**Hand-over note: sealed rotary indexing table with a holding brake**

The customer supplies motion units to builders of assembly and machining cells. Those builders add their own dial plate, servo and controller. Fitters who have never seen the table must be able to set it up, and to grease it without lifting it off the bed. They want 200 a year, at a cost to make of about €4,500.

**What it must do**
- Turn endlessly and stop at any programmed angle, at up to 180 rpm.
- Drive torque at the table axis, seal drag included: 290 Nm steady, 494 Nm while accelerating.
- Carry 60 kN straight down or, separately, 3,000 Nm of tilt.
- Play at the table: 20 arcsec at most. Stop within 60 arcsec of the programmed angle.
- If power or air fails, hold 800 Nm without play. This is rare; the servo does the stopping in normal work.
- Stand hosing down: IP65.

**What it must fit**
- Servo: 110 mm pilot, four M8 on a 130 mm circle, 19 mm shaft, 40 Nm peak, 3,000 rpm.
- Compressed air: 4.1 bar, through a hose of 4 mm bore.
- Dial plate: 200 H7 centring bore, eighteen M8 on a 250 mm circle, two 8 mm dowels on the same circle.
- Bed: flat and stiff, M8 holes every 18 degrees on a 350 mm circle. Three are missing on one side, where the bed is open below.
- Cables: a 25 mm bundle up through the centre, and leads up to 7 mm thick out sideways between table and bed.
- Room, without the motor: 400 x 510 mm on the bed, 85 mm above it and 150 mm below.
- Mass without the motor: 52 kg. The builders' lifting arm takes 60 kg, and its gripper weighs 8.

## Design

**1. The servo and the speed fix the total ratio**

494 Nm from a 40 Nm servo needs at least 12.4:1. 180 rpm from 3,000 rpm allows at most 16.7:1. I split this into 3.8:1 at the table and a bought 4:1 planetary gearhead, 15.2:1 in all. The motor then gives 494 / 15.2 = 32.5 Nm before losses, and the table reaches 197 rpm. A 3:1 gearhead would ask 43 Nm of the motor; a 5:1 one would give only 158 rpm.

A larger table gear cannot replace some of that. Fifty teeth on the same pinion add 46 mm to both the gear's radius and the centre distance, and the length grows from 457 to about 550 mm.

**2. A mesh without play**

A cam indexer has fixed stations, so it is out. A spur pinion needs clearance: 0.03 mm at a radius of 145.7 mm is already 42 arcsec.

I use a pinion of ten 12 mm rollers on a ring gear of 38 teeth. Two rollers always bear on opposite flanks, so the mesh can be preloaded. Each roller turns in a needle bearing at both ends. What play remains is the gearhead's: 60 arcsec / 3.8 = 16 at the table.

The peak force along the pitch circle is 494 Nm / 0.1457 m = 3.4 kN, or up to 3.7 kN square to the flank. It acts 61 mm above the middle of the gearhead's output bearings, which makes 226 Nm against the 360 they allow.

The gearhead must also cover what the mesh loses, and a peak rating of 130 Nm would leave nothing for that: 130 x 3.8 = 494 Nm. Rollers that stuck, and slid on the flanks with a friction of 0.1, would lose at most 0.1 x 1.09 x 21.8 mm x (1 / 38.3 + 1 / 145.7) = 8%. That asks 130 / 0.92 = 141 Nm at the pinion, so I specify a gearhead for 150.

**3. Teeth milled in steel that is already hard**

Hardening and then grinding the flanks would give more life, but it adds a heat treatment and a special grinding step. The cost aim decides: the gear is finish milled in 450 HB wear plate, and no quench moves its teeth. I estimate a contact pressure of 1,260 MPa at peak torque, against 1,320 for life. A milling error of 0.02 mm at the pitch radius is 28 arcsec.

**4. Setting the preload on a stranger's bench**

The drive plate's bore for the gearhead is 1 mm off the axis of its pilot. Slots let the plate turn 15 degrees each way, which moves the pinion 0.26 mm into or out of mesh. A bar in the plate's hub does it. Eight M6 then hold by friction: 8 x 9 kN x 0.12 x 84 mm = 726 Nm, against at most 141 Nm of gearhead torque.

**5. One bearing for load and tilt, on a thin floor**

A crossed-roller bearing of 115 x 240 x 28 mm takes thrust and tilt in one row. It is a stock size drilled to order, which also serves the cost. Its static rating is 135 kN. Tilt loads it with 2 x 3,000 Nm / 0.178 m = 33.7 kN; 60 kN of thrust counts as 0.44 x 60 = 26.4 kN. Sixteen M6 hold the inner ring, and tilt pulls the worst with 4 x 3,000 / (16 x 0.1325) = 5.7 kN.

The floor under the bearing is 13 mm thick. At 25 mm the table would stand 85.5 mm high, and about 0.1 m² of extra iron would add 8.6 kg; both limits would be broken. The thin floor bends under tilt, at roughly 200 MPa by my estimate, which rules out grey iron. The housing is ductile iron.

**6. The brake belongs on the table**

A brake on the motor would hold through the gearhead: 800 / 3.8 = 210 Nm at the pinion, where 150 is the peak rating. So it acts on the table itself, and fills the middle of the ring. Springs apply it and air frees it, so lost air holds the table, and so does lost power if the valve in the hose then vents. That can't be left to chance: the table comes with a spring-returned 3/2 valve, itself IP65, that vents the brake when its current fails, at some extra cost. It lies in the box and goes into the hose right at the barb. A sheet with it tells the fitter to feed its coil so that it drops out whenever the servo loses power.

One disc with two faces would need 800 / (2 x 0.35 x 0.0891 m) = 12.8 kN. The air piston, 158 mm outside and 62 inside, gives only 6.8 kN at 4.1 bar. Four lined discs give eight faces and need 3.2 kN.

Fourteen springs of 345 N give 4.8 kN. Less about 0.5 for seals and straps, that holds 4.3 kN x 8 x 0.35 x 0.0891 m = 1,070 Nm. At full lift the springs push with 5.45 kN, which takes 3.3 bar.

Splined discs would rattle. These are 0.5 mm spring steel on tangential straps, clamped to the table or to the fixed hub. They give along the axis and have no play around it.

**7. Water out, cables and air through**

Two lip seals run on 290 and 170 mm tracks, both induction hardened. O-rings close most of the static joints. A membrane vent lets out air that weeps past the piston, so the lips bear no pressure.

The centre hole is 31.7 mm. Two slots under the base, 10 wide and 8 deep, lead cables out. The air barb, both grease nipples, vent and drain face the rear, where they are reached with the table bolted down.

**How the pieces are made**

- Housing: sand cast round a core, then milled. Drum, hood and floor come in one piece, and 200 a year carry the pattern. The drum wall is about 7 mm thick, and 4.5 mm round the seal.
- Output ring: milled 42CrMo4, seal track hardened, seats ground.
- Brake hub, cover, spring plate, backing ring, drive plate and pinion adapter: turned C45. The hub is nickel plated where seals slide.
- Pinion flanges: turned 42CrMo4, all ten bearing seats bored in one set-up.
- Rollers: 100Cr6, hardened through and ground.
- Discs: laser cut from hardened strip. Spacers: laser cut, then ground as a set, because they fix the brake's gaps.
- Brake springs: coiled cold from spring steel, then zinc flake coated.
- Motor adapter: milled aluminium.
- Bought: main bearing, gearhead, needle bearings, seals, linings, brake valve, fittings and screws.

**Order of assembly**

1. Bond the linings to their discs. Put dowels and studs in the main bearing; add gear, backing ring and the disc pack, then the output ring, screwed from below.
2. Lower this group into the housing and screw down the inner ring through the open centre.
3. Fit the brake hub, then the cover from above, and springs and spring plate from below. Five long screws draw them together evenly over 12 mm.
4. Press in the lip seals.
5. Build the pinion onto gearhead and drive plate. Enter it 22.5 mm outside its place, slide it into mesh, set the preload and tighten.
6. Add motor adapter and fittings. Pack the valve and its sheet with the table.

To change linings, the table comes off the bed. The ring screws are reached through a plug in the floor; bearing, gear and mesh stay as set.

**Check against the brief**

- Any angle, endless, 180 rpm: met by ratio, 197 rpm. Heating to be tested.
- 290 Nm steady: met by the gearhead, 85 x 3.8 x 0.92 = 297 Nm with the mesh's loss. The servo must give 21 Nm steadily, plus the gearhead's losses; the customer has named only its peak, and must confirm this.
- 494 Nm peak: met by the gearhead, 141 Nm at the pinion with the mesh's loss, against the gearhead's 150. The sheet in the box has the builder limit the servo to 141 / 4 = 35.3 Nm plus the gearhead's own losses. If the mesh lost nothing, that would make 537 Nm at the table and 1,314 MPa on the teeth, too near the 1,320 for life to show that they last. The pressure must be worked out again with the preload and the race's lean, and the gear made wider or harder if it comes out higher.
- 60 kN down: met by the bearing, 5.1 times under its static rating.
- 3,000 Nm tilt: the bearing has a factor of 4. Floor stress to be worked out at the cable slots, which leave only 3.1 mm of iron under the bearing seat's O-ring groove, and tested. I expect the race to lean by 1.7 mrad, so the bed must be stiff.
- Play of 20 arcsec: met, 16.
- Stopping within 60 arcsec: to be tested. Teeth and gearhead play take about 44.
- Holding 800 Nm: met with new, dry linings, 1,070 Nm. That the bearing's grease stays off them is to be tested. With 1 mm worn off the pack I expect 880, to be tested. After lost power it takes the venting valve from the box, fitted and fed as its sheet says.
- No play in the brake: met, but it winds up elastically by an estimated 420 arcsec at 800 Nm. It holds; it does not locate.
- Repeated 800 Nm holds: missed. I estimate 970 MPa in the straps, and 1,230 when worn, against 650 for repeated load. The straps must be redrawn wider, and their stress worked out again. A test must show how many holds, and stops from 180 rpm at the brake's full torque, the discs survive new and worn. They must be changed well before that number, and before 1 mm is worn off the pack: there the cover meets the hub, and the brake lets go.
- Release at 4.1 bar: 3.3 bar for the springs, plus seal friction; to be tested. Each face has only 0.15 mm of air and parts stray by 0.1, so drag is tested too.
- IP65: to be tested. The brake hub's screw holes are shut off from the gear room only by ground rings clamped face to face. The well with the brake springs lies outside the sealed room and opens to the cable slots. Hosing would rust bare springs there, and can crack 12.9 screws that carry their pull, so both are zinc flake coated, and the five cover screws are of class 8.8. The most they carry is the piston's 6.8 kN, or 1.4 kN each, against a proof load of 8.2. The eight hub screws bear the springs' pull too, and the brake's torque, and water that creeps under the base reaches their heads. The eight gearhead screws stand in the open below. All sixteen are still bare and of class 12.9. The hub screws must be zinc flake coated and of class 10.9, which still grips the discs with (8 x 13 - 4.8) kN x 0.12 x 74 mm = 881 Nm against 800. But new linings brake with 1,070, which would slip the discs onto their dowels, so the hub also needs more or larger screws. The gearhead screws must be zinc plated and of class 8.8, which holds 8 x 6 kN x 0.12 x 54.5 mm = 314 Nm against 141.
- Servo, dial plate, bed and air connections: met, with a 110 mm pilot, four M8 on 130 and a 19 mm sleeve; 200 H7, eighteen M8 and two 8 H7 holes on 250; seventeen 9 mm holes on 350; and a barb for 4 mm hose. The dial plate's spigot must be a ring at most 3 mm deep, because the inner seal and the brake cover lie just below the output face. The customer has yet to agree to that.
- Cables: met, a 31.7 mm hole and slots 8 mm deep.
- Room: met, 363 x 457 mm, 73.5 above the bed and 130 below.
- Mass: met, 46 kg estimated.
- Greasing in place: met for the main bearing and the teeth. The pinion's needle bearings and the gearhead are sealed, and keep their first grease.
- Setting up by fitters new to the table: not shown. The sheet must also tell them how to clamp the servo and check the preload, and such a fitter must try it.
- €4,500: not costed; every piece, and the valve, must be priced before release. The milled hard gear, stock-size bearing and bought gearhead serve it.

The brake discs in the model that follows still have no set life, and its hub and gearhead screws are still bare and of class 12.9. Both hold up its release, because a brake that lets go, or a motor that drops, can hurt someone.

design.py (build123d, millimetres) builds the pieces and their assembly, and ends with product, the parts list, where each made piece names the folder of its shop programs. Its other words: bodies: what moves as one, the first standing still; joins: how the copies of a body hold; joints: a tree, each at 0 in the pose drawn; after: joints that move first; holds_by: the pair that keeps a setting, or hand, or load; stops: copies that meet at the end of a range; couples: gears, screws, belts and cables; springs: their two ends; order: each copy with the way it comes from, and how far; show: about six seconds of the product at work; stands: false if it is held, hung or bolted down; mounted: what a wall, door or bench holds; bends: pressed aside as the other moves; carries: the load of its use; yearly: how many are made in a year; spec: the ratings, loads, sizes and flows of such a product; drives: what moves each axis; tools: tool points with their payload; unit: two parts of one bought reducer or screw. Part 1 of 2:

FILE: design.py
"""Sealed rotary indexing table, size 250: roller pinion, planetary drive station, spring-applied holding brake."""
import math

from build123d import *


# ---- Axes. Heights named _Z are measured from the housing's base; pairs are (size, length) or (size, depth).
STATION_H = 130  # the drive station hangs this far below the base
FACE_Z = 73.5  # output face
CENTRES = 184  # table axis to pinion axis
ECCENTRIC = 1  # turning the drive plate on its pilot sets the preload of the mesh
TABLE_TURN = -4.5
THROUGH_D = 31.7
SLIP = 0.02  # off the shaft at a pilot
RUN = 0.08  # off the shaft where it slides
PRESS = 0.02  # off the hole of a bought pin or cup that is pressed in; a pin that slips has so much on its hole
CUT_FIT = 0.4  # play round a laser-cut edge
DOWEL_SLOT = 1  # beside a pilot, a dowel stands in a radial slot that is so much longer than wide
EDGE = 0.5  # lead-ins and broken edges
FINE_EDGE = 0.3  # broken edges at holes and beside a narrow land

# ---- Housing
FLANGE_D, FLANGE_T, FLANGE_DRAFT, FLANGE_ROUND = 363.3, 13, 1.5, 1.5
LOBE_D, WAIST_R = 182.8, 30
DRUM_D, RIM_D, RIM_Z, RIM_BEVEL = 331, 329, 71.5, 1
HOOD_W, HOOD_Y, HOOD_Z, HOOD_DRAFT = 141, 201, 64, 2
HOOD_ROUND, HOOD_BLEND, FOOT_BLEND = 5, 6, 5
BASE_PCD, BASE_HOLE_D, BASE_SPOT = 350, 9, (14, 1.5)  # for the user's M8 screws
SPOT_BREAK = (15, 118)  # a drill of this size and point reaches down beside the drum, and breaks the spot face's rim and the hole's mouth by 0.3
RUN_OUT_L, RUN_OUT_Z = 5, FLANGE_T - BASE_SPOT[1] - EDGE - FINE_EDGE  # where a spot face runs out, a chamfer mill's point passes so far along the flange, at that height
RUN_OUT_R = FLANGE_D / 2 - (FLANGE_T - BASE_SPOT[1]) * math.tan(math.radians(FLANGE_DRAFT)) + EDGE
BASE_ANGLES = [-54 + 18 * k for k in range(17)]  # the rear ones
ROOM_D, LEDGE_Z, ROOM_BLEND, ROOM_STOCK = 316, 18, 3, 2.5  # the gear room is cored small, and milled
POCKET_D, FLOOR_Z, POCKET_MOUTH = 244, 12, (80, 20)  # milled under the turning race, and opened toward the pinion
BAY_W, BAY_Y, BAY_Z = 124, 192, 55.5  # the pinion's bay as cored
PASS_W, PASS_Y, PASS_Z = 104, 205, 58  # milled in the bay, where the pinion passes the teeth and slides into mesh
PAD_D, PAD_Z, SPIGOT_H, WELL_D = 166, 13, 4, 108  # seat of the main bearing
SLOT_W, SLOT_DEEP, SLOT_ANGLES = 10, 8, ((0, 9), (90, 81))  # cables leave under the base, between the race screws and between the base holes

# ---- Service points: all but the floor's plug face the rear, and are reached with the table bolted down
GREASE_ANGLE, AIR_ANGLE, WAY_Z = 45, 135, 6.5  # ways through the floor to the main bearing
WAY_FLAT, WAY_STEP, WAY_D = 1, 70, 3.5  # a flat is milled so deep on the flange's edge; the fitting's tap drill goes so far, and a smaller one on from there
BARB_L = 13  # the air's hose barb stands free on its flat, with room for a clip
TEETH_NIPPLE_ANGLE = 63  # in the drum, level with the teeth
VENT_ANGLE, VENT_Z, VENT_THREAD = 117, 46, (10, 1)  # size, pitch
DRAIN_ANGLE, KEY_PORT_ANGLE, PORT_PLUG = 99, 180, (16, 1.5, 10)  # old grease comes out of the drum; a key reaches the ring screws through the floor
BOSS_W, BOSS_T, BOSS_R, BOSS_Z, BOSS_ROUND = 40, 24, 171.5, 48, 10  # a flat boss on the drum holds the drain's plug clear of the teeth
PLUG_SINK = 1.5  # the taper plugs seat at the foot of countersinks so deep

BEARING_D, BEARING_OD, BEARING_W, BEARING_PITCH, BEARING_ROLLER = 115, 240, 28, 178, 11.2
BEARING_Z, RACEWAY_Z = PAD_Z + BEARING_W, PAD_Z + BEARING_W / 2
BEARING_SEAL = (172, 184, 2.5)  # on the brake's side only: spent grease leaves by the open gap below, into the gear room
INNER_PCD, RACE_SCREWS, HUB_SCREWS, RACE_SINK = 132.5, 16, 8, 8
OUTER_PCD, RING_SCREWS, RING_SINK = 217, 12, 8.6

# ---- Output ring and lip seals
OUTPUT_D, PILOT_D = 290, 200  # pilot H7
OUTPUT_PCD, OUTPUT_HOLES, OUTPUT_THREAD = 250, 18, (8, 14)
LOCATING_HOLE = (8, 12)  # H7, two of them
TRACK_Z, NECK_D, NECK_Z, FOOT_D, THROAT_D, THROAT_Z = 58, 266, 50, 256, 194, 54.5
RING_DOWEL, RING_DOWEL_ANGLE = (6, 16), 105  # clocks the ring to the gear
RING_DOWEL_ROOM = 12.5  # its slot's depth
OUTER_SEAL = (OUTPUT_D, 320, 15, 36)  # shaft, bore, width, mould marks
INNER_SEAL = (170, PILOT_D, 12, 12)
INNER_SEAL_Z = 70
SEAL_GRIP = 0.4  # a lip is so much under its shaft, and a rubber case over its bore

# ---- Mesh
TEETH, ROLLERS, ROLLER_D = 38, 10, 12
RATIO = TEETH / ROLLERS
PINION_AT = (-ECCENTRIC, -CENTRES)
MESH_CENTRES = math.hypot(*PINION_AT)
PITCH_R = MESH_CENTRES * RATIO / (1 + RATIO)
ROLLER_PCD = 75  # inside the pinion's rolling circle, so that the flank runs into the root without an edge
FLANK_ROLL = (5, 7.5, 10.5, 15, 22, 32, 43)  # pinion angles between which a flank is one arc: a roller bears for 38 degrees, and one comes every 36
ROOT_RELIEF = (15, 3)  # radius and angle of the arc on which the flank runs out below that, so that the middle roller clears the root by 0.2
LINE_ANGLE = math.degrees(math.atan2(PINION_AT[1], PINION_AT[0]))
GAP_ANGLE = LINE_ANGLE + (LINE_ANGLE + 90) / RATIO - TABLE_TURN
GEAR_Z, GEAR_W, GEAR_TOP_Z = 20, 17, 48.5  # the rollers press with 1020 MPa at rated and 1260 at peak torque; in pure rolling, steel of 450 HB bears 1320 for life
SHIELD_D, GUTTER_D, GUTTER_H, DRAIN_W, DRAIN_ANGLES = 191, 202, 2, 8, (45, 165, 285)  # a lip under the discs, the gutter below it and its drains
PINION_Z, CHEEK_D, CHEEK_T, CHEEK_HUB_D, CHEEK_H, CHEEK_BORE = 5.5, 97, 13.5, 53, 25, 20
PINION_PCD, PINION_SCREWS, CHEEK_DOWEL, CHEEK_DOWEL_R = 36, 8, (4, 30), 22.5  # the dowels enter before the rollers reach their seals
CHEEK_DOWEL_IN, CHEEK_SINK = CHEEK_DOWEL[1] / 2 + EDGE, (11, 8.5)
CUP_OD, CUP_L, CUP_WALL, CUP_END, NEEDLE_D, NEEDLES = 16, 10, 0.5, 1.7, 1.5, 22  # BK1210, which takes 8.3 of shaft at least
CUP_SET, ROLLER_FLOAT, ROLLER_SEAL_W = 0.2, 0.7, 3  # a stepped mandrel stops on the flange's face, and sets the cup so far below it
ROLLER_L = round(2 * (CHEEK_H - CUP_SET - CUP_END) - ROLLER_FLOAT, 1)
ADAPTER_D, ADAPTER_T, ADAPTER_LIP, ADAPTER_NOSE, ADAPTER_BORE = 68, 11, 3, 4, 12
MESH_TRAVEL = 22.5  # the drive goes in so far out, and slides along the base until its pilot enters

# ---- Drive plate
PLATE_D, PLATE_T, PLATE_BEVEL, PLATE_PCD, PLATE_SCREWS = 183, 8.5, 1.5, 168, 8
PLATE_HUB_D, PLATE_H = 122, 32
PLATE_PILOT, PLATE_SWING = (148, 4), 15  # slots let it turn so many degrees each way, which moves the pinion 0.26 mm
PLATE_PLAY = 0.1  # off its pilot, which turns in the housing; the screws hold the setting
PLATE_WASHER, WASHER_SINK = (6.4, 12, 1.6), (12.4, 2)  # ISO 7089, 300 HV: 9 kN a screw bears with 280 MPa, and the eight hold 730 N m
TOMMY_HOLE, TOMMY_ANGLES, TOMMY_Z = (8, 8), (22.5, 202.5), -20  # in the hub, for the bar that turns the plate
PLATE_THREAD = (6, 9.5, 11)  # size, tapped, drilled

# ---- Gearhead; heights from its input face
MOTOR_ADAPTER_T = 30
HEAD_D, HEAD_SEAM, HEAD_FLANGE_D, HEAD_FLANGE_T = 96, 34, 118, 7
HEAD_SEAT = STATION_H - PLATE_H - MOTOR_ADAPTER_T
HEAD_FACE = STATION_H + PINION_Z - ADAPTER_T - MOTOR_ADAPTER_T
HEAD_PILOT, HEAD_PCD, HEAD_SCREWS = (90, 12), 109, 8
ISO_PCD, ISO_PILOT, ISO_DOWEL = 50, 63, (6, 24)  # ISO 9409-1-50-7-M6
ISO_ANGLES, ISO_DOWEL_ANGLE, ISO_THREAD_L = [45 + 45 * k for k in range(7)], 0, 9
ISO_DOWEL_IN = (ISO_DOWEL[1] - ADAPTER_T) / 2  # the m6 dowel stands so deep in the flange's H7 hole, and as deep in the pinion
ISO_DOWEL_ROOM = ISO_DOWEL_IN + 1
MODULE, SUN_TEETH, PLANET_TEETH, PLANETS, PLANET_PIN = 1, 24, 24, 3, 10
RING_TEETH = SUN_TEETH + 2 * PLANET_TEETH
PLANET_R = MODULE * (SUN_TEETH + PLANET_TEETH) / 2
HEAD_RATIO = 1 + RING_TEETH / SUN_TEETH
STAGE_FROM, STAGE_W, CASE_SPIGOT = 30, 18, (84, 4)
# Two taper roller bearings 32910, back to back, bear 30 apart: the peak tooth force puts 9 kN on the upper one, whose static rating is 53
OUTPUT_BEARING, OUTPUT_BEARING_AT = (50, 72, 15), (66, 69)  # their cups' seats
INPUT_BEARING, INPUT_BEARING_AT = (35, 62, 14), 6
HEAD_SEAL = (ISO_PILOT, 78, 6, 0)
COLLAR_D, COLLAR_W, COLLAR_BORE, CLAMP_X, CLAMP_SEAT, SLIT = 52, 15, 24, 19, 8, 1.5
MOTOR_SHAFT_D, SLEEVE_L = 19, 34

# ---- Motor adapter
MOTOR_ADAPTER_W, MOTOR_ADAPTER_CUT = 115, 10.5
MOTOR_ADAPTER_BORE, MOTOR_ADAPTER_PCD, MOTOR_ADAPTER_SEAT = 62, 80, 18
MOTOR_PILOT, MOTOR_PCD, MOTOR_THREAD = (110, 4.5), 130, (8, 16)  # IEC 60072 flange F130
PLUG_X, PLUG_Z, PLUG_D, PLUG_HEAD, PLUG_L = 21, 20.5, 16, (21, 1.5), 8

# ---- Brake: 4.8 kN of springs, less 0.5 for seals and straps, x 8 faces x 0.35 x 89.1 mm hold 1070 N m, and 880 when worn; air on 166 cm2 frees it at 3.5 bar
COVER_D, COVER_Z = INNER_SEAL[0], 71
COVER_PCD, COVER_SCREWS, COVER_TURN, COVER_SINK = 46, 5, 32.5, (10, 5.4)
STROKE = 1.4
COVER_T, COVER_RIM_T, CYLINDER_D, STEM_D, STEM_Z, STEM_PILOT = 6, 2.5, 158, 62, 43, (36, 2)
COVER_RELIEF = 2.4  # inside the linings, the rim is recessed so deep over the top stator's straps
DISCS, DISC_T, LINING_ID, LINING_OD, BACKING_T = 4, 0.5, 166, 190, 4
LINING_T = 0.55  # a facing ground to 0.5 within 0.02, on 0.05 of bonding film
FACE_GAP = 0.15  # air at each lining when the brake is free; facing, film, discs, spacers and seats stray by 0.1 together
DISC_PITCH = round(2 * (DISC_T + LINING_T + FACE_GAP), 2)
SPACER_T = DISC_PITCH - DISC_T
PACK_Z = BEARING_Z + BACKING_T
PACK_TOP_Z = PACK_Z + DISCS * DISC_PITCH
TAKE_UP = round(2 * DISCS * FACE_GAP, 2)
APPLIED_Z = PACK_TOP_Z - TAKE_UP  # the cover's rim, when it has closed every gap; the cover's and springs' sizes hold there
SEAT_Z = PACK_Z + FACE_GAP + LINING_T  # one ground face of the gear carries the output ring and the lowest rotor disc
STATOR_ID, STATOR_CLAMP_D, ROTOR_OD, ROTOR_ROOM_D = 144, 152, 201, 204
STRAPS, STRAP_ARC, STRAP_CUT, RELIEF = 6, 52, 1, 1
ROTOR_CUT_R, ROTOR_STOP_HOLE, EAR_ROUND = 96, 4, 3  # a row of slits leaves tangential straps; a hole ends each slit, and each ear's neck is rounded
FRAME_INSIDE, FRAME_OUTSIDE = (154, 30), (161, 50)  # a stator's straps are the straight sides of a decagon: across flats, corner radius
BRIDGES, BRIDGE_W, BRIDGE_ROUND, STATOR_STOP_HOLE = 5, 10, 1.2, 6  # its corners hang on the clamped ring and the friction ring in turn
EAR_R, EAR_W, EAR_SPAN, EAR_TURN, EAR_HOLE_D = 110, 13, 16, 15, 6.2  # each ear of a rotor disc goes over two studs, so far apart
STUD, STUD_IN, STUD_NUT = (6, 30), 9.5, (10, 5.2)  # the nut: across flats, high
EAR_POCKET, NUT_POCKET_W, NUT_POCKET_Z = (118, 32, 5.5), 14.5, 62.5  # under the output ring: out to, wide, corner radius
HUB_DOWEL, HUB_DOWEL_IN, TAB_ANGLES = (6, 30), 11, (0, 90, 180, 270)  # they stand in the inner race, centre the fixed rings, and key the stator discs' tabs
TAB_W, TAB_HOLE_D, KEYWAY_W = 12, 6.3, 14
TAB_R = (STATOR_ID - CUT_FIT - HUB_DOWEL[0]) / 2
HUB_DOWEL_Z = BEARING_Z - HUB_DOWEL_IN
HUB_DOWEL_ROOM = HUB_DOWEL_Z + HUB_DOWEL[1] + 1 - PACK_TOP_Z
HUB_Z, HUB_TOP_Z, HUB_GAP, SLEEVE_D = 18, 64, 0.5, 143  # the cover can follow 1 mm of wear before it meets the hub
HUB_CLEAR, GUIDE_RING, GUIDE_RING_Z = 0.4, (1.5, 4), (47.5, 59.5)  # the cover slides on two PTFE rings, and touches no steel
SKIRT_GROOVE_Z, STEM_GROOVE_Z, SPIGOT_GROOVE_Z = 59.5, 53.5, (RACEWAY_Z - 5, RACEWAY_Z + 5)  # the air crosses between the spigot's two seals
SPRING_PCD, SPRING_POCKET_D, AIR_RISER_D = 88, 15.5, 4  # the air rises between two springs
SPRING_OD, SPRING_WIRE, SPRING_COILS, SPRING_L, SPRING_FREE = 15, 2.8, 11, 44, 55  # 345 N each as fitted
GUIDE_PIN, PIN_IN, GUIDE_ANGLE, GUIDE_HOLE_D = (6, 20), 12, AIR_ANGLE + 180, 6.2
SPRING_ANGLES = [22.5 * k for k in range(16) if 22.5 * k not in (AIR_ANGLE, GUIDE_ANGLE)]
SPRING_Z = HUB_Z - STROKE
SPRING_PLATE_D, SPRING_PLATE_T, SPRING_NECK_D = 104, 7, 60

# ---- O-rings (bore, cord) and their grooves (width, depth)
SEAT_ORING, PLATE_ORING, FACE_GROOVE = (150, 2.5), (152, 2.5), (3.3, 1.9)
PISTON_ORING, STEM_ORING, BORE_GROOVE = (157, 3), (57, 3), (4, 2.5)
HEAD_ORING, SPIGOT_ORING, PILOT_GROOVE = (87, 2), (112, 2), (2.7, 1.5)
WAY_ORING, WAY_SINK = (4, 1.5), (7, 1.2)
# diameters of mouth and floor, height, width
HUB_GROOVES = [(BEARING_D, BEARING_D - 2 * PILOT_GROOVE[1], z, PILOT_GROOVE[0]) for z in SPIGOT_GROOVE_Z]
COVER_GROOVES = [(CYLINDER_D, CYLINDER_D + 2 * BORE_GROOVE[1], SKIRT_GROOVE_Z, BORE_GROOVE[0]), (STEM_D, STEM_D - 2 * BORE_GROOVE[1], STEM_GROOVE_Z, BORE_GROOVE[0]),
                 *[(STEM_D, STEM_D - RUN - 2 * GUIDE_RING[0], z, GUIDE_RING[1] + 2 * RUN) for z in GUIDE_RING_Z]]

# ---- ISO 4762 screws, class 12.9 (the zinc-plated plate screws and the zinc flake coated cover screws 8.8, the studs 10.9), all set with thread locker, which also seals the tapped holes through the floor
# size -> pitch, head, key, clearance hole, tap drill
PITCH = {5: 0.8, 6: 1, 8: 1.25}
SCREW_HEAD = {5: 8.5, 6: 10, 8: 13}
SCREW_KEY = {5: 4, 6: 5, 8: 6}
CLEAR = {5: 5.5, 6: 6.6, 8: 9}
TAP_DRILL = {5: 4.2, 6: 5, 8: 6.8}
M6_SINK = (11, 6.5)
SCREWS = {"Race screw": (6, 30), "Ring screw": (8, 35), "Hub screw": (6, 45), "Cover screw": (5, 40), "Plate screw": (6, 16),
          "Gearhead screw": (5, 16), "Flange screw": (6, 12), "Pinion screw": (6, 50), "Adapter screw": (6, 20), "Clamp screw": (6, 20)}
RING_THREAD, HUB_THREAD, COVER_THREAD, HEAD_THREAD, FITTING_THREAD = (8, 13), (6, 12), (5, 19), (5, 11), (6, 8)  # size, tapped depth

UP = (Align.CENTER, Align.CENTER, Align.MIN)
DOWN = (Align.CENTER, Align.CENTER, Align.MAX)


# ---------------------------------------------------------------- patterns and features

def polar(radius, angle, centre=(0, 0)):
    return (centre[0] + radius * math.cos(math.radians(angle)), centre[1] + radius * math.sin(math.radians(angle)))


def on_circle(pcd, angles, centre=(0, 0)):
    return [polar(pcd / 2, angle, centre) for angle in angles]


def evenly(count, first=0):
    return [first + 360 * k / count for k in range(count)]


def turned(point, angle):
    return polar(math.hypot(*point), math.degrees(math.atan2(point[1], point[0])) + angle)


BASE_HOLES = on_circle(BASE_PCD, BASE_ANGLES)
RACE_HOLES = on_circle(INNER_PCD, evenly(RACE_SCREWS, 180 / RACE_SCREWS))
HUB_HOLES = on_circle(INNER_PCD, evenly(HUB_SCREWS, 180 / HUB_SCREWS))
HUB_DOWEL_HOLES = on_circle(2 * TAB_R, TAB_ANGLES)
WAY_ANGLES = (GREASE_ANGLE, AIR_ANGLE)
WAY_HOLES = on_circle(INNER_PCD, WAY_ANGLES)
WAY_R = FLANGE_D / 2 - WAY_FLAT
SLOT_LINES = [(polar(INNER_PCD / 2, inner), polar(FLANGE_D / 2, outer)) for inner, outer in SLOT_ANGLES]
KEY_PORT = polar(OUTER_PCD / 2, KEY_PORT_ANGLE)
MESH_Z = GEAR_Z + GEAR_W / 2
DRUM_PORTS = [(TEETH_NIPPLE_ANGLE, MESH_Z, FITTING_THREAD[0], PITCH[FITTING_THREAD[0]]), (VENT_ANGLE, VENT_Z, *VENT_THREAD)]  # angle, height, thread, pitch
RING_HOLES = on_circle(OUTER_PCD, evenly(RING_SCREWS))
RING_DOWEL_HOLE = polar(OUTER_PCD / 2, RING_DOWEL_ANGLE)
EAR_ANGLES = evenly(STRAPS, EAR_TURN)
STUD_HOLES = [turned((EAR_R, side * EAR_SPAN / 2), angle) for angle in EAR_ANGLES for side in (-1, 1)]
LOBE_HOLES = on_circle(PLATE_PCD, evenly(PLATE_SCREWS), (0, -CENTRES))
DIAL_HOLES = on_circle(OUTPUT_PCD, evenly(OUTPUT_HOLES))
LOCATING_HOLES = on_circle(OUTPUT_PCD, evenly(2, 90))
ROLLER_HOLES = on_circle(ROLLER_PCD, evenly(ROLLERS, 90))
PINION_HOLES = on_circle(PINION_PCD, evenly(PINION_SCREWS, 180 / PINION_SCREWS))
CHEEK_DOWEL_HOLES = on_circle(2 * CHEEK_DOWEL_R, evenly(2, 90))
ISO_HOLES = on_circle(ISO_PCD, ISO_ANGLES)
ISO_DOWEL_HOLE = polar(ISO_PCD / 2, ISO_DOWEL_ANGLE)
ISO_SLOT_ENDS = [polar((ISO_PCD + side * DOWEL_SLOT) / 2, ISO_DOWEL_ANGLE) for side in (-1, 1)]
HEAD_HOLES = on_circle(HEAD_PCD, evenly(HEAD_SCREWS))
PLATE_HEAD_HOLES = on_circle(HEAD_PCD, evenly(HEAD_SCREWS), (-ECCENTRIC, 0))
PLANET_AXES = on_circle(2 * PLANET_R, evenly(PLANETS))
MOTOR_ADAPTER_HOLES = on_circle(MOTOR_ADAPTER_PCD, evenly(4))
MOTOR_HOLES = on_circle(MOTOR_PCD, evenly(4, 45))
COVER_HOLES = on_circle(COVER_PCD, evenly(COVER_SCREWS, COVER_TURN))
SPRING_HOLES = on_circle(SPRING_PCD, SPRING_ANGLES)
AIR_HOLE = polar(SPRING_PCD / 2, AIR_ANGLE)
GUIDE_HOLE = polar(SPRING_PCD / 2, GUIDE_ANGLE)


def from_above(points, z):
    return [Location((x, y, z)) for x, y in points]


def from_below(points, z):
    return [Location((x, y, z), (180, 0, 0)) for x, y in points]


def from_outside(radius, angle, z):
    """On a round wall, with z outward and x up."""
    return Plane(origin=(*polar(radius, angle), z), x_dir=(0, 0, 1), z_dir=polar(1, angle)).location


def about_axis(angles):
    return [Rotation(0, 0, angle) for angle in angles]


def drill(d, depth):
    """A hole into the face, at each current location."""
    Cylinder(d / 2, depth, align=DOWN, mode=Mode.SUBTRACT)


def pilot_depth(d, depth):
    """How deep a blind thread is drilled."""
    return depth + 3 * PITCH[d]


def tap(d, depth, drilled=None):
    drill(d, depth)
    drill(TAP_DRILL[d], drilled or pilot_depth(d, depth))


def countersink(d, size=EDGE):
    Cone(d / 2 - size, d / 2 + size, 2 * size, align=DOWN, mode=Mode.SUBTRACT)


def drill_point(d, angle, shank):
    """What a twist drill takes when its lips' corners stop at z = 0."""
    with BuildPart() as point:
        revolve(half_section([(0, -d / 2 / math.tan(math.radians(angle / 2))), (d, 0), (d, shank), (0, shank)]), Axis.Z)
    return point.part


def half_section(corners):
    """The face through (diameter, height[, chamfer]) corners that is revolved about z."""
    return Face(Wire.make_polygon([(r, 0, z) for r, z in chamfered(corners)]))


def chamfered(corners):
    """The (radius, height) points of an outline, its chamfers cut."""
    plain, points = [Vector(c[0] / 2, c[1]) for c in corners], []
    for k, corner in enumerate(corners):
        sides = (plain[k - 1], plain[(k + 1) % len(plain)])
        points += [plain[k] + (p - plain[k]).normalized() * corner[2] for p in sides] if len(corner) > 2 else [plain[k]]
    return [(p.X, p.Y) for p in points]


def arcs_face(arcs):
    """The face inside a chain of three-point arcs."""
    return Face(Wire([Edge.make_three_point_arc(*arc) for arc in arcs]))


# ---------------------------------------------------------------- housing

def base_arcs(grow=0):
    """Flange and lobe, joined at the waist."""
    big, small, waist = FLANGE_D / 2 + grow, LOBE_D / 2 + grow, WAIST_R - grow
    y = -((big + waist) ** 2 - (small + waist) ** 2 + CENTRES ** 2) / (2 * CENTRES)
    centre, lobe = Vector(math.sqrt((big + waist) ** 2 - y ** 2), y), Vector(0, -CENTRES)
    a, c = centre.normalized() * big, lobe + (centre - lobe).normalized() * small
    b = centre + (a + c - centre * 2).normalized() * waist
    left_a, left_b, left_c = (Vector(-p.X, p.Y) for p in (a, b, c))
    return [(a, (0, big), left_a), (left_a, left_b, left_c), (left_c, (0, -CENTRES - small), c), (c, b, a)]


def base_outline(grow=0):
    return arcs_face(base_arcs(grow))


def housing_skin():
    """The outside as cast."""
    with BuildPart() as hood:
        with BuildSketch(Plane.XY.offset(FLANGE_T)):
            with Locations((0, -HOOD_Y + HOOD_W / 4)):
                SlotCenterToCenter(HOOD_W / 2, HOOD_W, rotation=90)
        extrude(amount=HOOD_Z - FLANGE_T, taper=HOOD_DRAFT)
        fillet(hood.edges().group_by(Axis.Z)[-1], HOOD_ROUND)
    with BuildPart() as boss:
        with BuildSketch(Plane.XY.offset(FLANGE_T)):
            with PolarLocations(BOSS_R - BOSS_T / 2, 1, DRAIN_ANGLE):
                SlotOverall(BOSS_W, BOSS_T, rotation=90)
        extrude(amount=BOSS_Z - FLANGE_T, taper=HOOD_DRAFT)
        fillet(boss.edges().group_by(Axis.Z)[-1], BOSS_ROUND)
    with BuildPart() as skin:
        with Locations((0, 0, FLANGE_T)):
            Cone(DRUM_D / 2, RIM_D / 2, RIM_Z - FLANGE_T, align=UP, rotation=(0, 0, 90))
        add([hood.part, boss.part])
        on_drum = skin.edges().filter_by(lambda e: e.geom_type != GeomType.LINE and RIM_D < 2 * math.hypot((e @ 0.5).X, (e @ 0.5).Y) < DRUM_D)
        fillet(on_drum.filter_by(lambda e: FLANGE_T + 1 < (e @ 0.5).Z < RIM_Z - 1), HOOD_BLEND)
        extrude(base_outline(FOOT_BLEND), amount=FLANGE_T, dir=(0, 0, 1))
        fillet(skin.faces().filter_by(Plane.XY).sort_by(Axis.Z)[1].inner_wires()[0].edges(), FOOT_BLEND)
        extrude(base_outline(), amount=RIM_Z, dir=(0, 0, 1), taper=FLANGE_DRAFT, mode=Mode.INTERSECT)  # the blend runs out at the lobe's tip
        side = [face for face in skin.faces() if face.bounding_box().min.Z < 1 < face.bounding_box().max.Z]
        fillet([edge for face in side for edge in face.edges() if edge.bounding_box().min.Z > FLANGE_T - 1], FLANGE_ROUND)
    return skin.part


def slot_ends(inner, outer):
    """A cable slot runs through these two points, from inside the well to beyond the flange."""
    way = (Vector(outer) - Vector(inner)).normalized()
    return [(p.X, p.Y) for p in (Vector(inner) - way * 2 * SLOT_W, Vector(outer) + way * SLOT_W)]


def drum_radius(z):
    return (DRUM_D + (RIM_D - DRUM_D) * (z - FLANGE_T) / (RIM_Z - FLANGE_T)) / 2


def gear_room(d, floor, top):
    with BuildPart() as room:
        with Locations((0, 0, floor)):
            Cylinder(d / 2, top - floor, align=UP, rotation=(0, 0, 90))
        fillet(room.edges().group_by(Axis.Z)[0], ROOM_BLEND)
    return room.part


def housing_room(top=RIM_Z, bottom=0):
    """What the core leaves: the gear room, and the pinion's bay with its opening in the floor."""
    floor = LEDGE_Z + ROOM_STOCK
    drum = gear_room(ROOM_D - 2 * ROOM_STOCK, floor, top)
    with BuildPart() as room:
        with BuildSketch(Plane.XY.offset(floor)):
            with Locations((0, -BAY_Y + BAY_W / 4)):
                SlotCenterToCenter(BAY_W / 2, BAY_W, rotation=90)
        extrude(amount=BAY_Z - floor)
        fillet(room.edges().group_by(Axis.Z)[-1], ROOM_BLEND)
        add(drum)
        with BuildSketch(Plane.XY.offset(bottom)):
            with Locations((0, -(BAY_Y + CENTRES) / 2)):
                SlotCenterToCenter(BAY_Y - CENTRES, BAY_W, rotation=90)
        extrude(amount=floor - bottom)
    return room.part


def run_out_break():
    """The chamfer on the outer edge of the spot face on +x."""
    with BuildPart() as cut:
        with BuildSketch(Plane.XY.offset(FLANGE_T + EDGE)):
            with Locations((RUN_OUT_R, 0)):
                SlotCenterToCenter(RUN_OUT_L, 2 * (FLANGE_T + EDGE - RUN_OUT_Z), rotation=90)
        extrude(amount=RUN_OUT_Z + FINE_EDGE - FLANGE_T - EDGE, taper=45)
    return cut.part


def make_housing():
    spigot, seal_bore, groove = BEARING_D - SLIP, OUTER_SEAL[1], SEAT_ORING[0] + 2 * FACE_GROOVE[0]
    skin, cored, milled = housing_skin(), housing_room(), gear_room(ROOM_D, LEDGE_Z, RIM_Z)
    point, run_out = drill_point(*SPOT_BREAK, FOOT_BLEND), run_out_break()
    with BuildPart() as housing:
        add(skin)
        add(cored, mode=Mode.SUBTRACT)
        add(milled, mode=Mode.SUBTRACT)
        with BuildSketch():
            with Locations((0, -(PASS_Y + CENTRES) / 2)):
                SlotCenterToCenter(PASS_Y - CENTRES, PASS_W, rotation=90)
        extrude(amount=PASS_Z, mode=Mode.SUBTRACT)
        revolve(half_section([(0, LEDGE_Z), (POCKET_D, LEDGE_Z), (POCKET_D, FLOOR_Z), (PAD_D, FLOOR_Z), (PAD_D, PAD_Z), (spigot, PAD_Z), (spigot, PAD_Z + SPIGOT_H, EDGE),
                              (0, PAD_Z + SPIGOT_H)]), Axis.Z, mode=Mode.SUBTRACT)
        with BuildSketch(Plane.XY.offset(FLOOR_Z)):
            with Locations((0, -POCKET_D / 2)):
                SlotOverall(*POCKET_MOUTH)
        extrude(amount=LEDGE_Z - FLOOR_Z, mode=Mode.SUBTRACT)
        with BuildSketch(Plane.XY.offset(PAD_Z)):
            Circle(groove / 2)
            Circle(SEAT_ORING[0] / 2, mode=Mode.SUBTRACT)
        extrude(amount=-FACE_GROOVE[1], mode=Mode.SUBTRACT)
        with Locations((0, 0, PAD_Z + SPIGOT_H)):
            drill(WELL_D, PAD_Z + SPIGOT_H)
            countersink(WELL_D)
        with Locations((0, 0, RIM_Z)):
            drill(seal_bore, OUTER_SEAL[2])
            countersink(seal_bore)
        revolve(half_section([(RIM_D - 2 * RIM_BEVEL, RIM_Z), (RIM_D + RIM_BEVEL, RIM_Z), (RIM_D + RIM_BEVEL, RIM_Z - 1.5 * RIM_BEVEL)]), Axis.Z, mode=Mode.SUBTRACT)
        with Locations(from_above(BASE_HOLES, FLANGE_T + FOOT_BLEND)):
            drill(BASE_SPOT[0], FOOT_BLEND + BASE_SPOT[1])
            drill(BASE_HOLE_D, FOOT_BLEND + FLANGE_T)
        with Locations(from_above(BASE_HOLES, FLANGE_T)):
            add(point, mode=Mode.SUBTRACT)
        with Locations(about_axis(BASE_ANGLES)):
            add(run_out, mode=Mode.SUBTRACT)
        with Locations(from_below(BASE_HOLES, 0)):
            countersink(BASE_HOLE_D, FINE_EDGE)
        with Locations(from_below([(0, -CENTRES)], 0)):
            drill(PLATE_PILOT[0], PLATE_PILOT[1] + EDGE)
            countersink(PLATE_PILOT[0])
        with Locations(from_below(LOBE_HOLES, 0)):
            tap(*PLATE_THREAD)
        with Locations(from_below(RACE_HOLES, 0)):
            drill(SCREWS["Race screw"][0], PAD_Z)
            countersink(SCREWS["Race screw"][0])
        with Locations(from_below(HUB_HOLES, 0)):
            drill(CLEAR[6], PAD_Z)
            drill(*M6_SINK)
            countersink(M6_SINK[0], FINE_EDGE)
        with Locations(from_below([KEY_PORT], 0)):
            drill(PORT_PLUG[0], FLOOR_Z)
            countersink(PORT_PLUG[0], PLUG_SINK)
        with BuildSketch():
            for line in SLOT_LINES:
                SlotArc(Edge.make_line(*slot_ends(*line)), SLOT_W)
        extrude(amount=SLOT_DEEP, mode=Mode.SUBTRACT)
        with Locations([from_outside(WAY_R, angle, WAY_Z) for angle in WAY_ANGLES]):  # grease and air
            Box(2 * FLANGE_T, FLANGE_D / 4, 2 * WAY_FLAT, align=UP, mode=Mode.SUBTRACT)
            tap(*FITTING_THREAD, WAY_STEP)
            drill(WAY_D, WAY_R - INNER_PCD / 2 + WAY_D)
        with Locations(from_above(WAY_HOLES, PAD_Z)):
            drill(*WAY_SINK)
            drill(WAY_D, PAD_Z - WAY_Z)
        for angle, z, d, _ in DRUM_PORTS:
            with Locations(from_outside(DRUM_D / 2, angle, z)):
                drill(d, (DRUM_D - ROOM_D) / 2 + 1)
        with Locations(from_outside(BOSS_R, DRAIN_ANGLE, MESH_Z)):
            drill(PORT_PLUG[0], BOSS_R - ROOM_D / 2 + 1)
            countersink(PORT_PLUG[0], PLUG_SINK)
        chamfer([edge for face in housing.faces().group_by(Axis.Z)[0] for edge in face.outer_wire().edges()], EDGE)  # round the base, the well and the cable slots
    return housing.part


# ---------------------------------------------------------------- turning ring

def flank(roll):
    """Where a roller touches the flank, and the way from there to its centre, when the pinion has turned so far from the middle of a gap on +x."""
    turn = roll / RATIO
    roller = Vector(polar(MESH_CENTRES, turn)) - Vector(polar(ROLLER_PCD / 2, turn + roll))
    normal = (roller - Vector(polar(PITCH_R, turn))).normalized()
    return roller - normal * ROLLER_D / 2, normal


def root_relief(share):
    """The same, so far down the arc between the flank's foot and the root."""
    (point, normal), (radius, angle) = flank(FLANK_ROLL[0]), ROOT_RELIEF
    way = normal.rotate(Axis.Z, share * angle)
    return point + (normal - way) * radius, way


def rounding_radius(place, angle):
    """How far from the table's axis the arc lies that leaves the flank at that place without a corner, and is centred on the ray at that angle."""
    point, normal = (v.rotate(Axis.Z, -angle) for v in place)
    reach = -point.Y / normal.Y
    return point.X + reach * (normal.X - 1)


ROOT_R, TIP_R = rounding_radius(root_relief(1), 0), rounding_radius(flank(FLANK_ROLL[-1]), 180 / TEETH)


def tooth_arcs():
    """One pitch, anticlockwise from the tip of a tooth: down its flank, round the root on +x, up the next and over its tip."""
    places = [[root_relief(share) for share in (1, 0.5, 0)], *([flank(roll) for roll in (a, (a + b) / 2, b)] for a, b in zip(FLANK_ROLL, FLANK_ROLL[1:]))]
    rising = [tuple((point.X, point.Y) for point, _ in arc) for arc in places]
    falling = [tuple((x, -y) for x, y in arc[::-1]) for arc in rising[::-1]]
    root = (falling[-1][2], (ROOT_R, 0), rising[0][0])
    tip = (rising[-1][2], polar(TIP_R, 180 / TEETH), turned(falling[0][0], 360 / TEETH))
    return [*falling, root, *rising, tip]


def make_ring_gear():
    """It is piloted on the bearing's outer ring, and pilots and seats the output ring. Grease that gets past the bearing's seal is thrown into the gutter under the lip, and drains to the gear room.
    Its trochoidal teeth are finish milled in plate that is already hard, in place of hardening and form grinding, so no quench moves them"""
    bearing, seat, top = (z - GEAR_Z for z in (BEARING_Z, SEAT_Z, GEAR_TOP_Z))
    teeth = arcs_face([[turned(p, angle) for p in arc] for angle in evenly(TEETH, GAP_ANGLE) for arc in tooth_arcs()])
    with BuildPart() as gear:
        extrude(teeth, amount=GEAR_W, dir=(0, 0, 1))
        revolve(half_section([(0, GEAR_W), (NECK_D, GEAR_W), (NECK_D, top, EDGE), (FOOT_D, top, EDGE), (FOOT_D, seat), (ROTOR_ROOM_D, seat), (ROTOR_ROOM_D, seat - RELIEF), (0, seat - RELIEF)]), Axis.Z)
        with Locations(from_below([(0, 0)], 0)):
            drill(BEARING_OD, bearing)
            drill(GUTTER_D, bearing + GUTTER_H)
            drill(SHIELD_D, seat)
            countersink(BEARING_OD)
        with BuildSketch():
            with Locations(about_axis(DRAIN_ANGLES)):
                SlotCenterPoint((OUTER_PCD / 2, 0), (BEARING_OD / 2, 0), DRAIN_W)
        extrude(amount=bearing + GUTTER_H, mode=Mode.SUBTRACT)
        with Locations(from_above(RING_HOLES, seat)):
            drill(CLEAR[8], seat - bearing)
        with Locations(from_above(STUD_HOLES, seat)):
            drill(CLEAR[6], seat - bearing)
        with Locations(from_above([RING_DOWEL_HOLE], seat)):
            drill(RING_DOWEL[0] - PRESS, seat - bearing)
    return gear.part


def make_output_ring():
    """Its ground foot stands on the gear; the rotor discs' ears lie free in pockets between its screws. Its origin is the middle of the output face."""
    track, neck, foot, throat, seal, nuts = (z - FACE_Z for z in (TRACK_Z, NECK_Z, SEAT_Z, THROAT_Z, INNER_SEAL_Z - INNER_SEAL[2], NUT_POCKET_Z))
    reach, width, corner = EAR_POCKET
    with BuildPart() as ring:
        revolve(half_section([(PILOT_D, 0, 2 * EDGE), (OUTPUT_D, 0, 2 * EDGE), (OUTPUT_D, track), (NECK_D, track), (NECK_D, neck), (FOOT_D - SLIP, neck), (FOOT_D - SLIP, foot, EDGE),
                              (ROTOR_ROOM_D, foot), (ROTOR_ROOM_D, throat), (THROAT_D, throat), (THROAT_D, seal), (PILOT_D, seal)]), Axis.Z)
        with BuildSketch(Plane.XY.offset(foot)):
            with PolarLocations(reach - width / 2, STRAPS, EAR_TURN):
                RectangleRounded(width, width, corner)
        extrude(amount=throat - foot, mode=Mode.SUBTRACT)
        with BuildSketch(Plane.XY.offset(throat)):
            with PolarLocations(EAR_R, STRAPS, EAR_TURN):
                SlotCenterToCenter(EAR_SPAN, NUT_POCKET_W, rotation=90)
        extrude(amount=nuts - throat, mode=Mode.SUBTRACT)
        with BuildSketch(Plane.XY.offset(foot)):
            with Locations(RING_DOWEL_HOLE):
                SlotCenterToCenter(DOWEL_SLOT, RING_DOWEL[0] + PRESS, rotation=RING_DOWEL_ANGLE)
        extrude(amount=RING_DOWEL_ROOM, mode=Mode.SUBTRACT)
        with Locations(from_above(DIAL_HOLES, 0)):
            tap(*OUTPUT_THREAD)
            countersink(OUTPUT_THREAD[0])
        with Locations(from_above(LOCATING_HOLES, 0)):
            drill(*LOCATING_HOLE)
            countersink(LOCATING_HOLE[0])
        with Locations(from_below(RING_HOLES, foot)):
            tap(*RING_THREAD)
    return ring.part


def make_bearing_outer_ring():
    p, h, c = BEARING_PITCH, BEARING_ROLLER * 0.707, BEARING_W / 2
    seal_d, seal_z = BEARING_SEAL[1], BEARING_W - BEARING_SEAL[2]
    with BuildPart() as ring:
        revolve(half_section([(p + 0.5, 0), (BEARING_OD, 0, 1.4), (BEARING_OD, BEARING_W, 1.4), (seal_d, BEARING_W), (seal_d, seal_z), (p + 0.5, seal_z), (p + 0.5, c + h),
                              (p + 0.5 + 2 * h, c), (p + 0.5, c - h)]), Axis.Z)
        with Locations(from_below(RING_HOLES, 0)):
            drill(CLEAR[8], BEARING_W)
            drill(SCREW_HEAD[8] + 1, RING_SINK)
        with Locations(from_above(STUD_HOLES, BEARING_W)):
            tap(*HUB_THREAD)
    return ring.part


def make_bearing_inner_ring():
    """Grease and air come up from its underside, to the raceway and to the bore."""
    p, h, c, land = BEARING_PITCH, BEARING_ROLLER * 0.707, BEARING_W / 2, BEARING_SEAL[0]
    with BuildPart() as ring:
        revolve(half_section([(BEARING_D, 0, 1.4), (land, 0), (land, c - h), (p, c - h), (p + 2 * h, c), (p, c + h), (land, c + h), (land, BEARING_W), (BEARING_D, BEARING_W, 1.4)]), Axis.Z)
        with Locations(from_above(RACE_HOLES, BEARING_W)):
            drill(CLEAR[6], BEARING_W)
            drill(M6_SINK[0], RACE_SINK)
        with Locations(from_above(HUB_HOLES, BEARING_W)):
            drill(CLEAR[6], BEARING_W)
        with Locations(from_above(HUB_DOWEL_HOLES, BEARING_W)):
            drill(HUB_DOWEL[0] - PRESS, HUB_DOWEL_IN)
            countersink(HUB_DOWEL[0])
        with Locations(from_below(WAY_HOLES, 0)):
            drill(WAY_D, c + WAY_D)
        with Locations(from_outside(p / 2 + h, GREASE_ANGLE, c)):
            drill(WAY_D - EDGE, (p - INNER_PCD) / 2 + h)
        with Locations(from_outside(-BEARING_D / 2 + EDGE / 2, AIR_ANGLE + 180, c)):
            drill(WAY_D - EDGE, (INNER_PCD - BEARING_D + EDGE) / 2)
            Cone(WAY_D / 2 - EDGE, WAY_D / 2 + EDGE, 2 * EDGE, align=DOWN, mode=Mode.SUBTRACT)  # the spigot's seal slides over this mouth
    return ring.part


def make_bearing_seal():
    """It sits in the outer ring, on z = 0; its lip points down at the rollers, so that grease presses it shut."""
    land, seat, high = BEARING_SEAL
    with BuildPart() as seal:
        revolve(half_section([(seat, 0), (seat, high - EDGE), (land + 3, high - EDGE), (land - SEAL_GRIP, -1), (land + 1, -1.5), (land + 4, 1), (BEARING_PITCH, 1), (BEARING_PITCH, 0)]), Axis.Z)
    return seal.part


def make_lip_seal(shaft, bore, width, marks):
    """DIN 3760 with a dust lip; the closed face lies on z = 0 and the sprung lip points down."""
    room = bore - shaft
    case = [(0.93, 0), (1 + SEAL_GRIP / room, 0.1), (1 + SEAL_GRIP / room, 0.9), (0.93, 1), (0.78, 1), (0.74, 0.95), (0.74, 0.28)]
    lip = [(0.3, 0.28), (0.24, 0.42), (0.3, 0.56), (0.36, 0.66), (0.3, 0.8), (0.26, 0.95), (0.18, 0.95), (-SEAL_GRIP / room, 0.72), (0.15, 0.3), (0, 0.12), (0, 0.06), (0.14, 0.12)]
    face = [(0.2, 0), (0.3, 0), (0.32, 0.03), (0.76, 0.03), (0.78, 0)]
    with BuildPart() as seal:
        revolve(half_section([(shaft + a * room, -b * width) for a, b in case + lip + face]), Axis.Z)
        if marks:
            with PolarLocations((shaft + 0.54 * room) / 2, marks):
                Box(0.2 * room, 3, 0.1 * width, align=DOWN, mode=Mode.SUBTRACT)
    return seal.part


# ---------------------------------------------------------------- brake

def groove_sections(grooves, origin_z):
    return [half_section([(d, z - origin_z + side * width / 2) for d, side in ((mouth, -1), (floor, -1), (floor, 1), (mouth, 1))]) for mouth, floor, z, width in grooves]


def make_brake_hub():
    """The fixed piston; the cover's seals slide on its head and in its bore, which are ground and nickel plated.
    Its spigot alone centres it, the dowels clock it with play, and its head clamps the stator discs."""
    shoulder, clamp, top, way = (z - HUB_Z for z in (BEARING_Z + HUB_GAP, PACK_TOP_Z, HUB_TOP_Z, RACEWAY_Z))
    spigot = BEARING_D - SLIP
    with BuildPart() as hub:
        revolve(half_section([(STEM_D, 0, EDGE), (spigot, 0, 2 * EDGE), (spigot, shoulder), (SLEEVE_D, shoulder, 2 * EDGE), (SLEEVE_D, clamp), (STATOR_CLAMP_D, clamp),
                              (STATOR_CLAMP_D, clamp + RELIEF), (CYLINDER_D, clamp + RELIEF), (CYLINDER_D, top, 2 * EDGE), (STEM_D, top, 2 * EDGE)]), Axis.Z)
        revolve(groove_sections(HUB_GROOVES, HUB_Z), Axis.Z, mode=Mode.SUBTRACT)
        with BuildSketch(Plane.XY.offset(shoulder)):  # they pass over the stator discs' tabs
            with Locations(about_axis(TAB_ANGLES)):
                SlotCenterPoint((STATOR_ID / 2, 0), (TAB_R, 0), KEYWAY_W)
        extrude(amount=clamp - shoulder, mode=Mode.SUBTRACT)
        with Locations(from_below(HUB_DOWEL_HOLES, clamp)):
            drill(TAB_HOLE_D, HUB_DOWEL_ROOM)
        with Locations(from_below(SPRING_HOLES, 0)):
            drill(SPRING_POCKET_D, SPRING_L - STROKE)
        with Locations(from_below(HUB_HOLES, shoulder)):
            tap(*HUB_THREAD)
        with Locations(from_above([AIR_HOLE], top)):
            drill(AIR_RISER_D, top - way + WAY_D)
        with Locations(from_outside(BEARING_D / 2, AIR_ANGLE, way)):
            drill(WAY_D, (BEARING_D - SPRING_PCD) / 2)
        with Locations(from_below([GUIDE_HOLE], 0)):
            drill(GUIDE_PIN[0] - PRESS, PIN_IN)
    return hub.part

def make_brake_cover():
    """The moving cylinder, hardened and ground where the lip seal runs: the springs draw its rim onto the discs, and air under its crown lifts it. Its origin is the middle of its top."""
    rim, stem, bore, stem_d = APPLIED_Z - COVER_Z, STEM_Z - COVER_Z, CYLINDER_D + HUB_CLEAR, STEM_D - HUB_CLEAR
    with BuildPart() as cover:
        revolve(half_section([(THROUGH_D, 0, EDGE), (COVER_D, 0, 2 * EDGE), (COVER_D, rim + COVER_RIM_T), (LINING_OD, rim + COVER_RIM_T, FINE_EDGE), (LINING_OD, rim, FINE_EDGE),
                              (LINING_ID, rim), (LINING_ID, rim + COVER_RELIEF), (bore, rim + COVER_RELIEF, EDGE), (bore, -COVER_T), (stem_d, -COVER_T), (stem_d, stem, EDGE),
                              (STEM_PILOT[0], stem), (STEM_PILOT[0], stem + STEM_PILOT[1] + EDGE), (THROUGH_D, stem + STEM_PILOT[1] + EDGE)]), Axis.Z)
        revolve(groove_sections(COVER_GROOVES, COVER_Z), Axis.Z, mode=Mode.SUBTRACT)
        with Locations(from_above(COVER_HOLES, 0)):
            drill(CLEAR[5], -stem)
            drill(*COVER_SINK)
            countersink(COVER_SINK[0], FINE_EDGE)
    return cover.part


def make_spring_plate():
    """Hangs from the cover; the springs stand on z = 0, and that face stops the stroke against the hub."""
    top, nose = STEM_Z - SPRING_Z, STEM_PILOT[0] - 2 * RUN
    with BuildPart() as plate:
        revolve(half_section([(THROUGH_D, -SPRING_PLATE_T, 2 * EDGE), (SPRING_PLATE_D, -SPRING_PLATE_T, EDGE), (SPRING_PLATE_D, 0, EDGE), (SPRING_NECK_D, 0),
                              (SPRING_NECK_D, top, EDGE), (nose, top), (nose, top + STEM_PILOT[1], EDGE), (THROUGH_D, top + STEM_PILOT[1])]), Axis.Z)
        with Locations(from_above([GUIDE_HOLE], 0)):
            drill(GUIDE_HOLE_D, SPRING_PLATE_T)
        with Locations(from_above(COVER_HOLES, top)):
            tap(*COVER_THREAD)
    return plate.part


def make_backing_ring():
    """With the ground spacers clamped on it, it also shuts the way from the hub screws' holes to the gear room."""
    with BuildPart() as ring:  # relieved to touch the inner race only
        revolve(half_section([(STATOR_ID, 0), (PAD_D, 0), (PAD_D, RELIEF), (LINING_OD, RELIEF), (LINING_OD, BACKING_T), (STATOR_ID, BACKING_T, EDGE)]), Axis.Z)
    return ring.part


def ear_neck():
    """The web from a rotor's rim to its ear on +x, between two arcs that run into both without a corner."""
    stud, to_rim, to_ear = Vector(EAR_R, EAR_SPAN / 2), ROTOR_OD / 2 + EAR_ROUND, EAR_W / 2 + EAR_ROUND
    angle = math.degrees(math.atan2(stud.Y, stud.X) + math.acos((to_rim ** 2 + stud.length ** 2 - to_ear ** 2) / (2 * to_rim * stud.length)))
    side = [(stud.X, stud.Y), polar(to_rim, angle), polar(ROTOR_CUT_R, angle)]
    with BuildSketch() as neck:
        Polygon(*side, *[(x, -y) for x, y in side[::-1]], align=None)
        with Locations(on_circle(2 * to_rim, (-angle, angle))):
            Circle(EAR_ROUND, mode=Mode.SUBTRACT)
    return neck.sketch


def strap_frame(flats, corner):
    """A polygon with a rounded corner at each of a stator's bridges, the first on +x."""
    with BuildSketch() as frame:
        RegularPolygon(flats / 2, 2 * BRIDGES, major_radius=False)
        fillet(frame.vertices(), corner)
    return frame.sketch


def stator_straps():
    """The frame of straps, on its five bridges to the clamped ring."""
    outside, inside = strap_frame(*FRAME_OUTSIDE), strap_frame(*FRAME_INSIDE)
    with BuildSketch() as straps:
        add(outside)
        add(inside, mode=Mode.SUBTRACT)
        Circle(STATOR_CLAMP_D / 2)
        with PolarLocations(STATOR_CLAMP_D / 2, BRIDGES):
            Rectangle(FRAME_OUTSIDE[0] - STATOR_CLAMP_D, BRIDGE_W)
        roots = straps.edges().filter_by(GeomType.LINE).filter_by(lambda edge: edge.length < BRIDGE_W / 2)
        fillet(roots.vertices(), BRIDGE_ROUND)
    return straps.sketch


def make_flat_ring(bore, outside, thickness):
    with BuildPart() as ring:
        Cylinder(outside / 2, thickness, align=UP)
        Hole(bore / 2, thickness)
    return ring.part


def make_rotor_disc():
    """Clamped to the gear by its ears; the straps give along the axis and have no play round it."""
    neck, slits = ear_neck(), [(angle - STRAP_ARC / 2, angle + STRAP_ARC / 2) for angle in EAR_ANGLES]
    with BuildPart() as disc:
        with BuildSketch():
            Circle(ROTOR_OD / 2)
            Circle(LINING_ID / 2, mode=Mode.SUBTRACT)
            with Locations(about_axis(EAR_ANGLES)):
                add(neck)
            with PolarLocations(EAR_R, STRAPS, EAR_TURN):
                SlotCenterToCenter(EAR_SPAN, EAR_W, rotation=90)
            with Locations(STUD_HOLES):
                Circle(EAR_HOLE_D / 2, mode=Mode.SUBTRACT)
            for start, end in slits:
                SlotArc(Edge.make_circle(ROTOR_CUT_R, start_angle=start, end_angle=end), STRAP_CUT, mode=Mode.SUBTRACT)
                with Locations(on_circle(2 * ROTOR_CUT_R + STRAP_CUT - ROTOR_STOP_HOLE, (start, end))):
                    Circle(ROTOR_STOP_HOLE / 2, mode=Mode.SUBTRACT)
        extrude(amount=DISC_T)
    return disc.part


def make_stator_disc():
    """Clamped at its bore and keyed on the dowels. Its straps are straight, so that torque pulls along them, and run into the friction ring round stop holes."""
    straps, (flats, corner) = stator_straps(), FRAME_OUTSIDE
    centre, reach = (flats / 2 - corner) / math.cos(math.radians(90 / BRIDGES)), corner + STATOR_STOP_HOLE / 2
    spread, bridges = math.degrees(math.asin((BRIDGE_W + STATOR_STOP_HOLE) / 2 / reach)), evenly(BRIDGES, 180 / BRIDGES)
    holes = on_circle(2 * reach, (-spread, spread), (centre, 0))
    with BuildPart() as disc:
        with BuildSketch():
            Circle(LINING_OD / 2)
            Circle(LINING_ID / 2, mode=Mode.SUBTRACT)
            add(straps)
            with Locations(about_axis(bridges)):
                Polygon(*holes, *on_circle(2 * (corner - RELIEF), (spread, -spread), (centre, 0)), align=None)
                with Locations(holes):
                    Circle(STATOR_STOP_HOLE / 2, mode=Mode.SUBTRACT)
            Circle(STATOR_ID / 2, mode=Mode.SUBTRACT)
            with PolarLocations(TAB_R, len(TAB_ANGLES), TAB_ANGLES[0]):
                Rectangle(TAB_W / 2, TAB_W, align=(Align.MIN, Align.CENTER))
                Circle(TAB_W / 2)
                Circle(TAB_HOLE_D / 2, mode=Mode.SUBTRACT)
        extrude(amount=DISC_T)
    return disc.part


def make_rotor_spacer():
    """One lies on each ear; the top one takes the nuts."""
    with BuildPart() as spacer:
        with BuildSketch():
            SlotCenterToCenter(EAR_SPAN, EAR_W, rotation=90)
            with GridLocations(0, EAR_SPAN, 1, 2):
                Circle(EAR_HOLE_D / 2, mode=Mode.SUBTRACT)
        extrude(amount=SPACER_T)
    return spacer.part


def make_stator_spacer():
    return make_flat_ring(STATOR_ID, STATOR_CLAMP_D, SPACER_T)


def make_lining():
    return make_flat_ring(LINING_ID, LINING_OD, LINING_T)


def make_guide_ring():
    """The scarf cut lets it spring into its groove."""
    wall, width = GUIDE_RING
    with BuildPart() as ring:
        Cylinder((STEM_D - RUN) / 2, width, align=UP)
        Hole((STEM_D - RUN) / 2 - wall, width)
        with Locations((STEM_D / 2, 0, width / 2)):
            Box(4 * wall, SLIT, 2 * width, rotation=(45, 0, 0), mode=Mode.SUBTRACT)
    return ring.part


def make_brake_spring():
    return make_flat_ring(SPRING_OD - 2 * SPRING_WIRE, SPRING_OD, SPRING_L - TAKE_UP)


# ---------------------------------------------------------------- roller pinion

def drive_dowel_slot():
    """The dowel bears on its flanks only, and leaves the centring to the pilots."""
    with BuildSketch() as slot:
        SlotCenterPoint(ISO_DOWEL_HOLE, ISO_SLOT_ENDS[1], ISO_DOWEL[0] + PRESS)
    return slot.sketch


def make_pinion_flange():
    """Two of these stand hub to hub."""
    slot = drive_dowel_slot()
    with BuildPart() as flange:
        revolve(half_section([(CHEEK_BORE, 0, EDGE), (CHEEK_D, 0, EDGE), (CHEEK_D, CHEEK_T, EDGE), (CHEEK_HUB_D, CHEEK_T), (CHEEK_HUB_D, CHEEK_H, EDGE), (CHEEK_BORE, CHEEK_H)]), Axis.Z)
        with Locations(from_below(ROLLER_HOLES, 0)):
            drill(CUP_OD - PRESS, CHEEK_T)
        with Locations(from_below(ROLLER_HOLES, 0) + from_above(ROLLER_HOLES, CHEEK_T)):  # lead-ins for the cups and for the seals
            countersink(CUP_OD)
        with Locations(from_below(PINION_HOLES, 0)):
            drill(CLEAR[6], CHEEK_H)
            drill(*CHEEK_SINK)
        with Locations(from_above(CHEEK_DOWEL_HOLES, CHEEK_H)):
            drill(CHEEK_DOWEL[0] - PRESS, CHEEK_DOWEL_IN)
            countersink(CHEEK_DOWEL[0])
        extrude(slot, amount=ISO_DOWEL_ROOM, mode=Mode.SUBTRACT)
    return flange.part


def make_roller():
    """One tooth of the pinion; it spins freely in a needle cup at each end."""
    with BuildPart() as roller:
        Cylinder(ROLLER_D / 2, ROLLER_L, align=UP)
        chamfer(roller.edges().filter_by(GeomType.CIRCLE), EDGE)
    return roller.part


def make_needle_cup():
    with BuildPart() as cup:
        Cylinder(CUP_OD / 2, CUP_L)
        fillet(cup.edges().filter_by(GeomType.CIRCLE), 0.8 * CUP_WALL)  # drawn and rolled over
        Cylinder(CUP_OD / 2 - CUP_WALL, CUP_L - 2 * CUP_WALL, mode=Mode.SUBTRACT)
        Cylinder(ROLLER_D / 2 + 0.2 * NEEDLE_D, CUP_L / 2, align=UP, mode=Mode.SUBTRACT)  # open at the top alone
        with Locations((0, 0, -CUP_L / 2)):
            Cylinder(ROLLER_D / 4, CUP_END, align=UP)  # the roller's end meets this boss
    return Pos(0, 0, CUP_L / 2) * cup.part


def make_needle_cage():
    middle, room = (ROLLER_D + NEEDLE_D) / 2, CUP_L - 2 * CUP_WALL
    with BuildPart() as needles:
        Cylinder(middle + 0.25 * NEEDLE_D, room - 0.2)  # the cage
        Cylinder(middle - 0.2 * NEEDLE_D, room, mode=Mode.SUBTRACT)
        with PolarLocations(middle, NEEDLES):
            Cylinder(NEEDLE_D / 2 - 0.01, room - 0.4 * NEEDLE_D - 0.6)
    return Pos(0, 0, CUP_L / 2) * needles.part


def make_roller_seal():
    with BuildPart() as seal:
        revolve(half_section([(CUP_OD + SEAL_GRIP / 2, 0), (CUP_OD + SEAL_GRIP / 2, ROLLER_SEAL_W), (ROLLER_D - SEAL_GRIP, ROLLER_SEAL_W), (ROLLER_D - SEAL_GRIP, ROLLER_SEAL_W - EDGE), (ROLLER_D + 2, 1), (ROLLER_D + 2, 0)]), Axis.Z)
    return seal.part
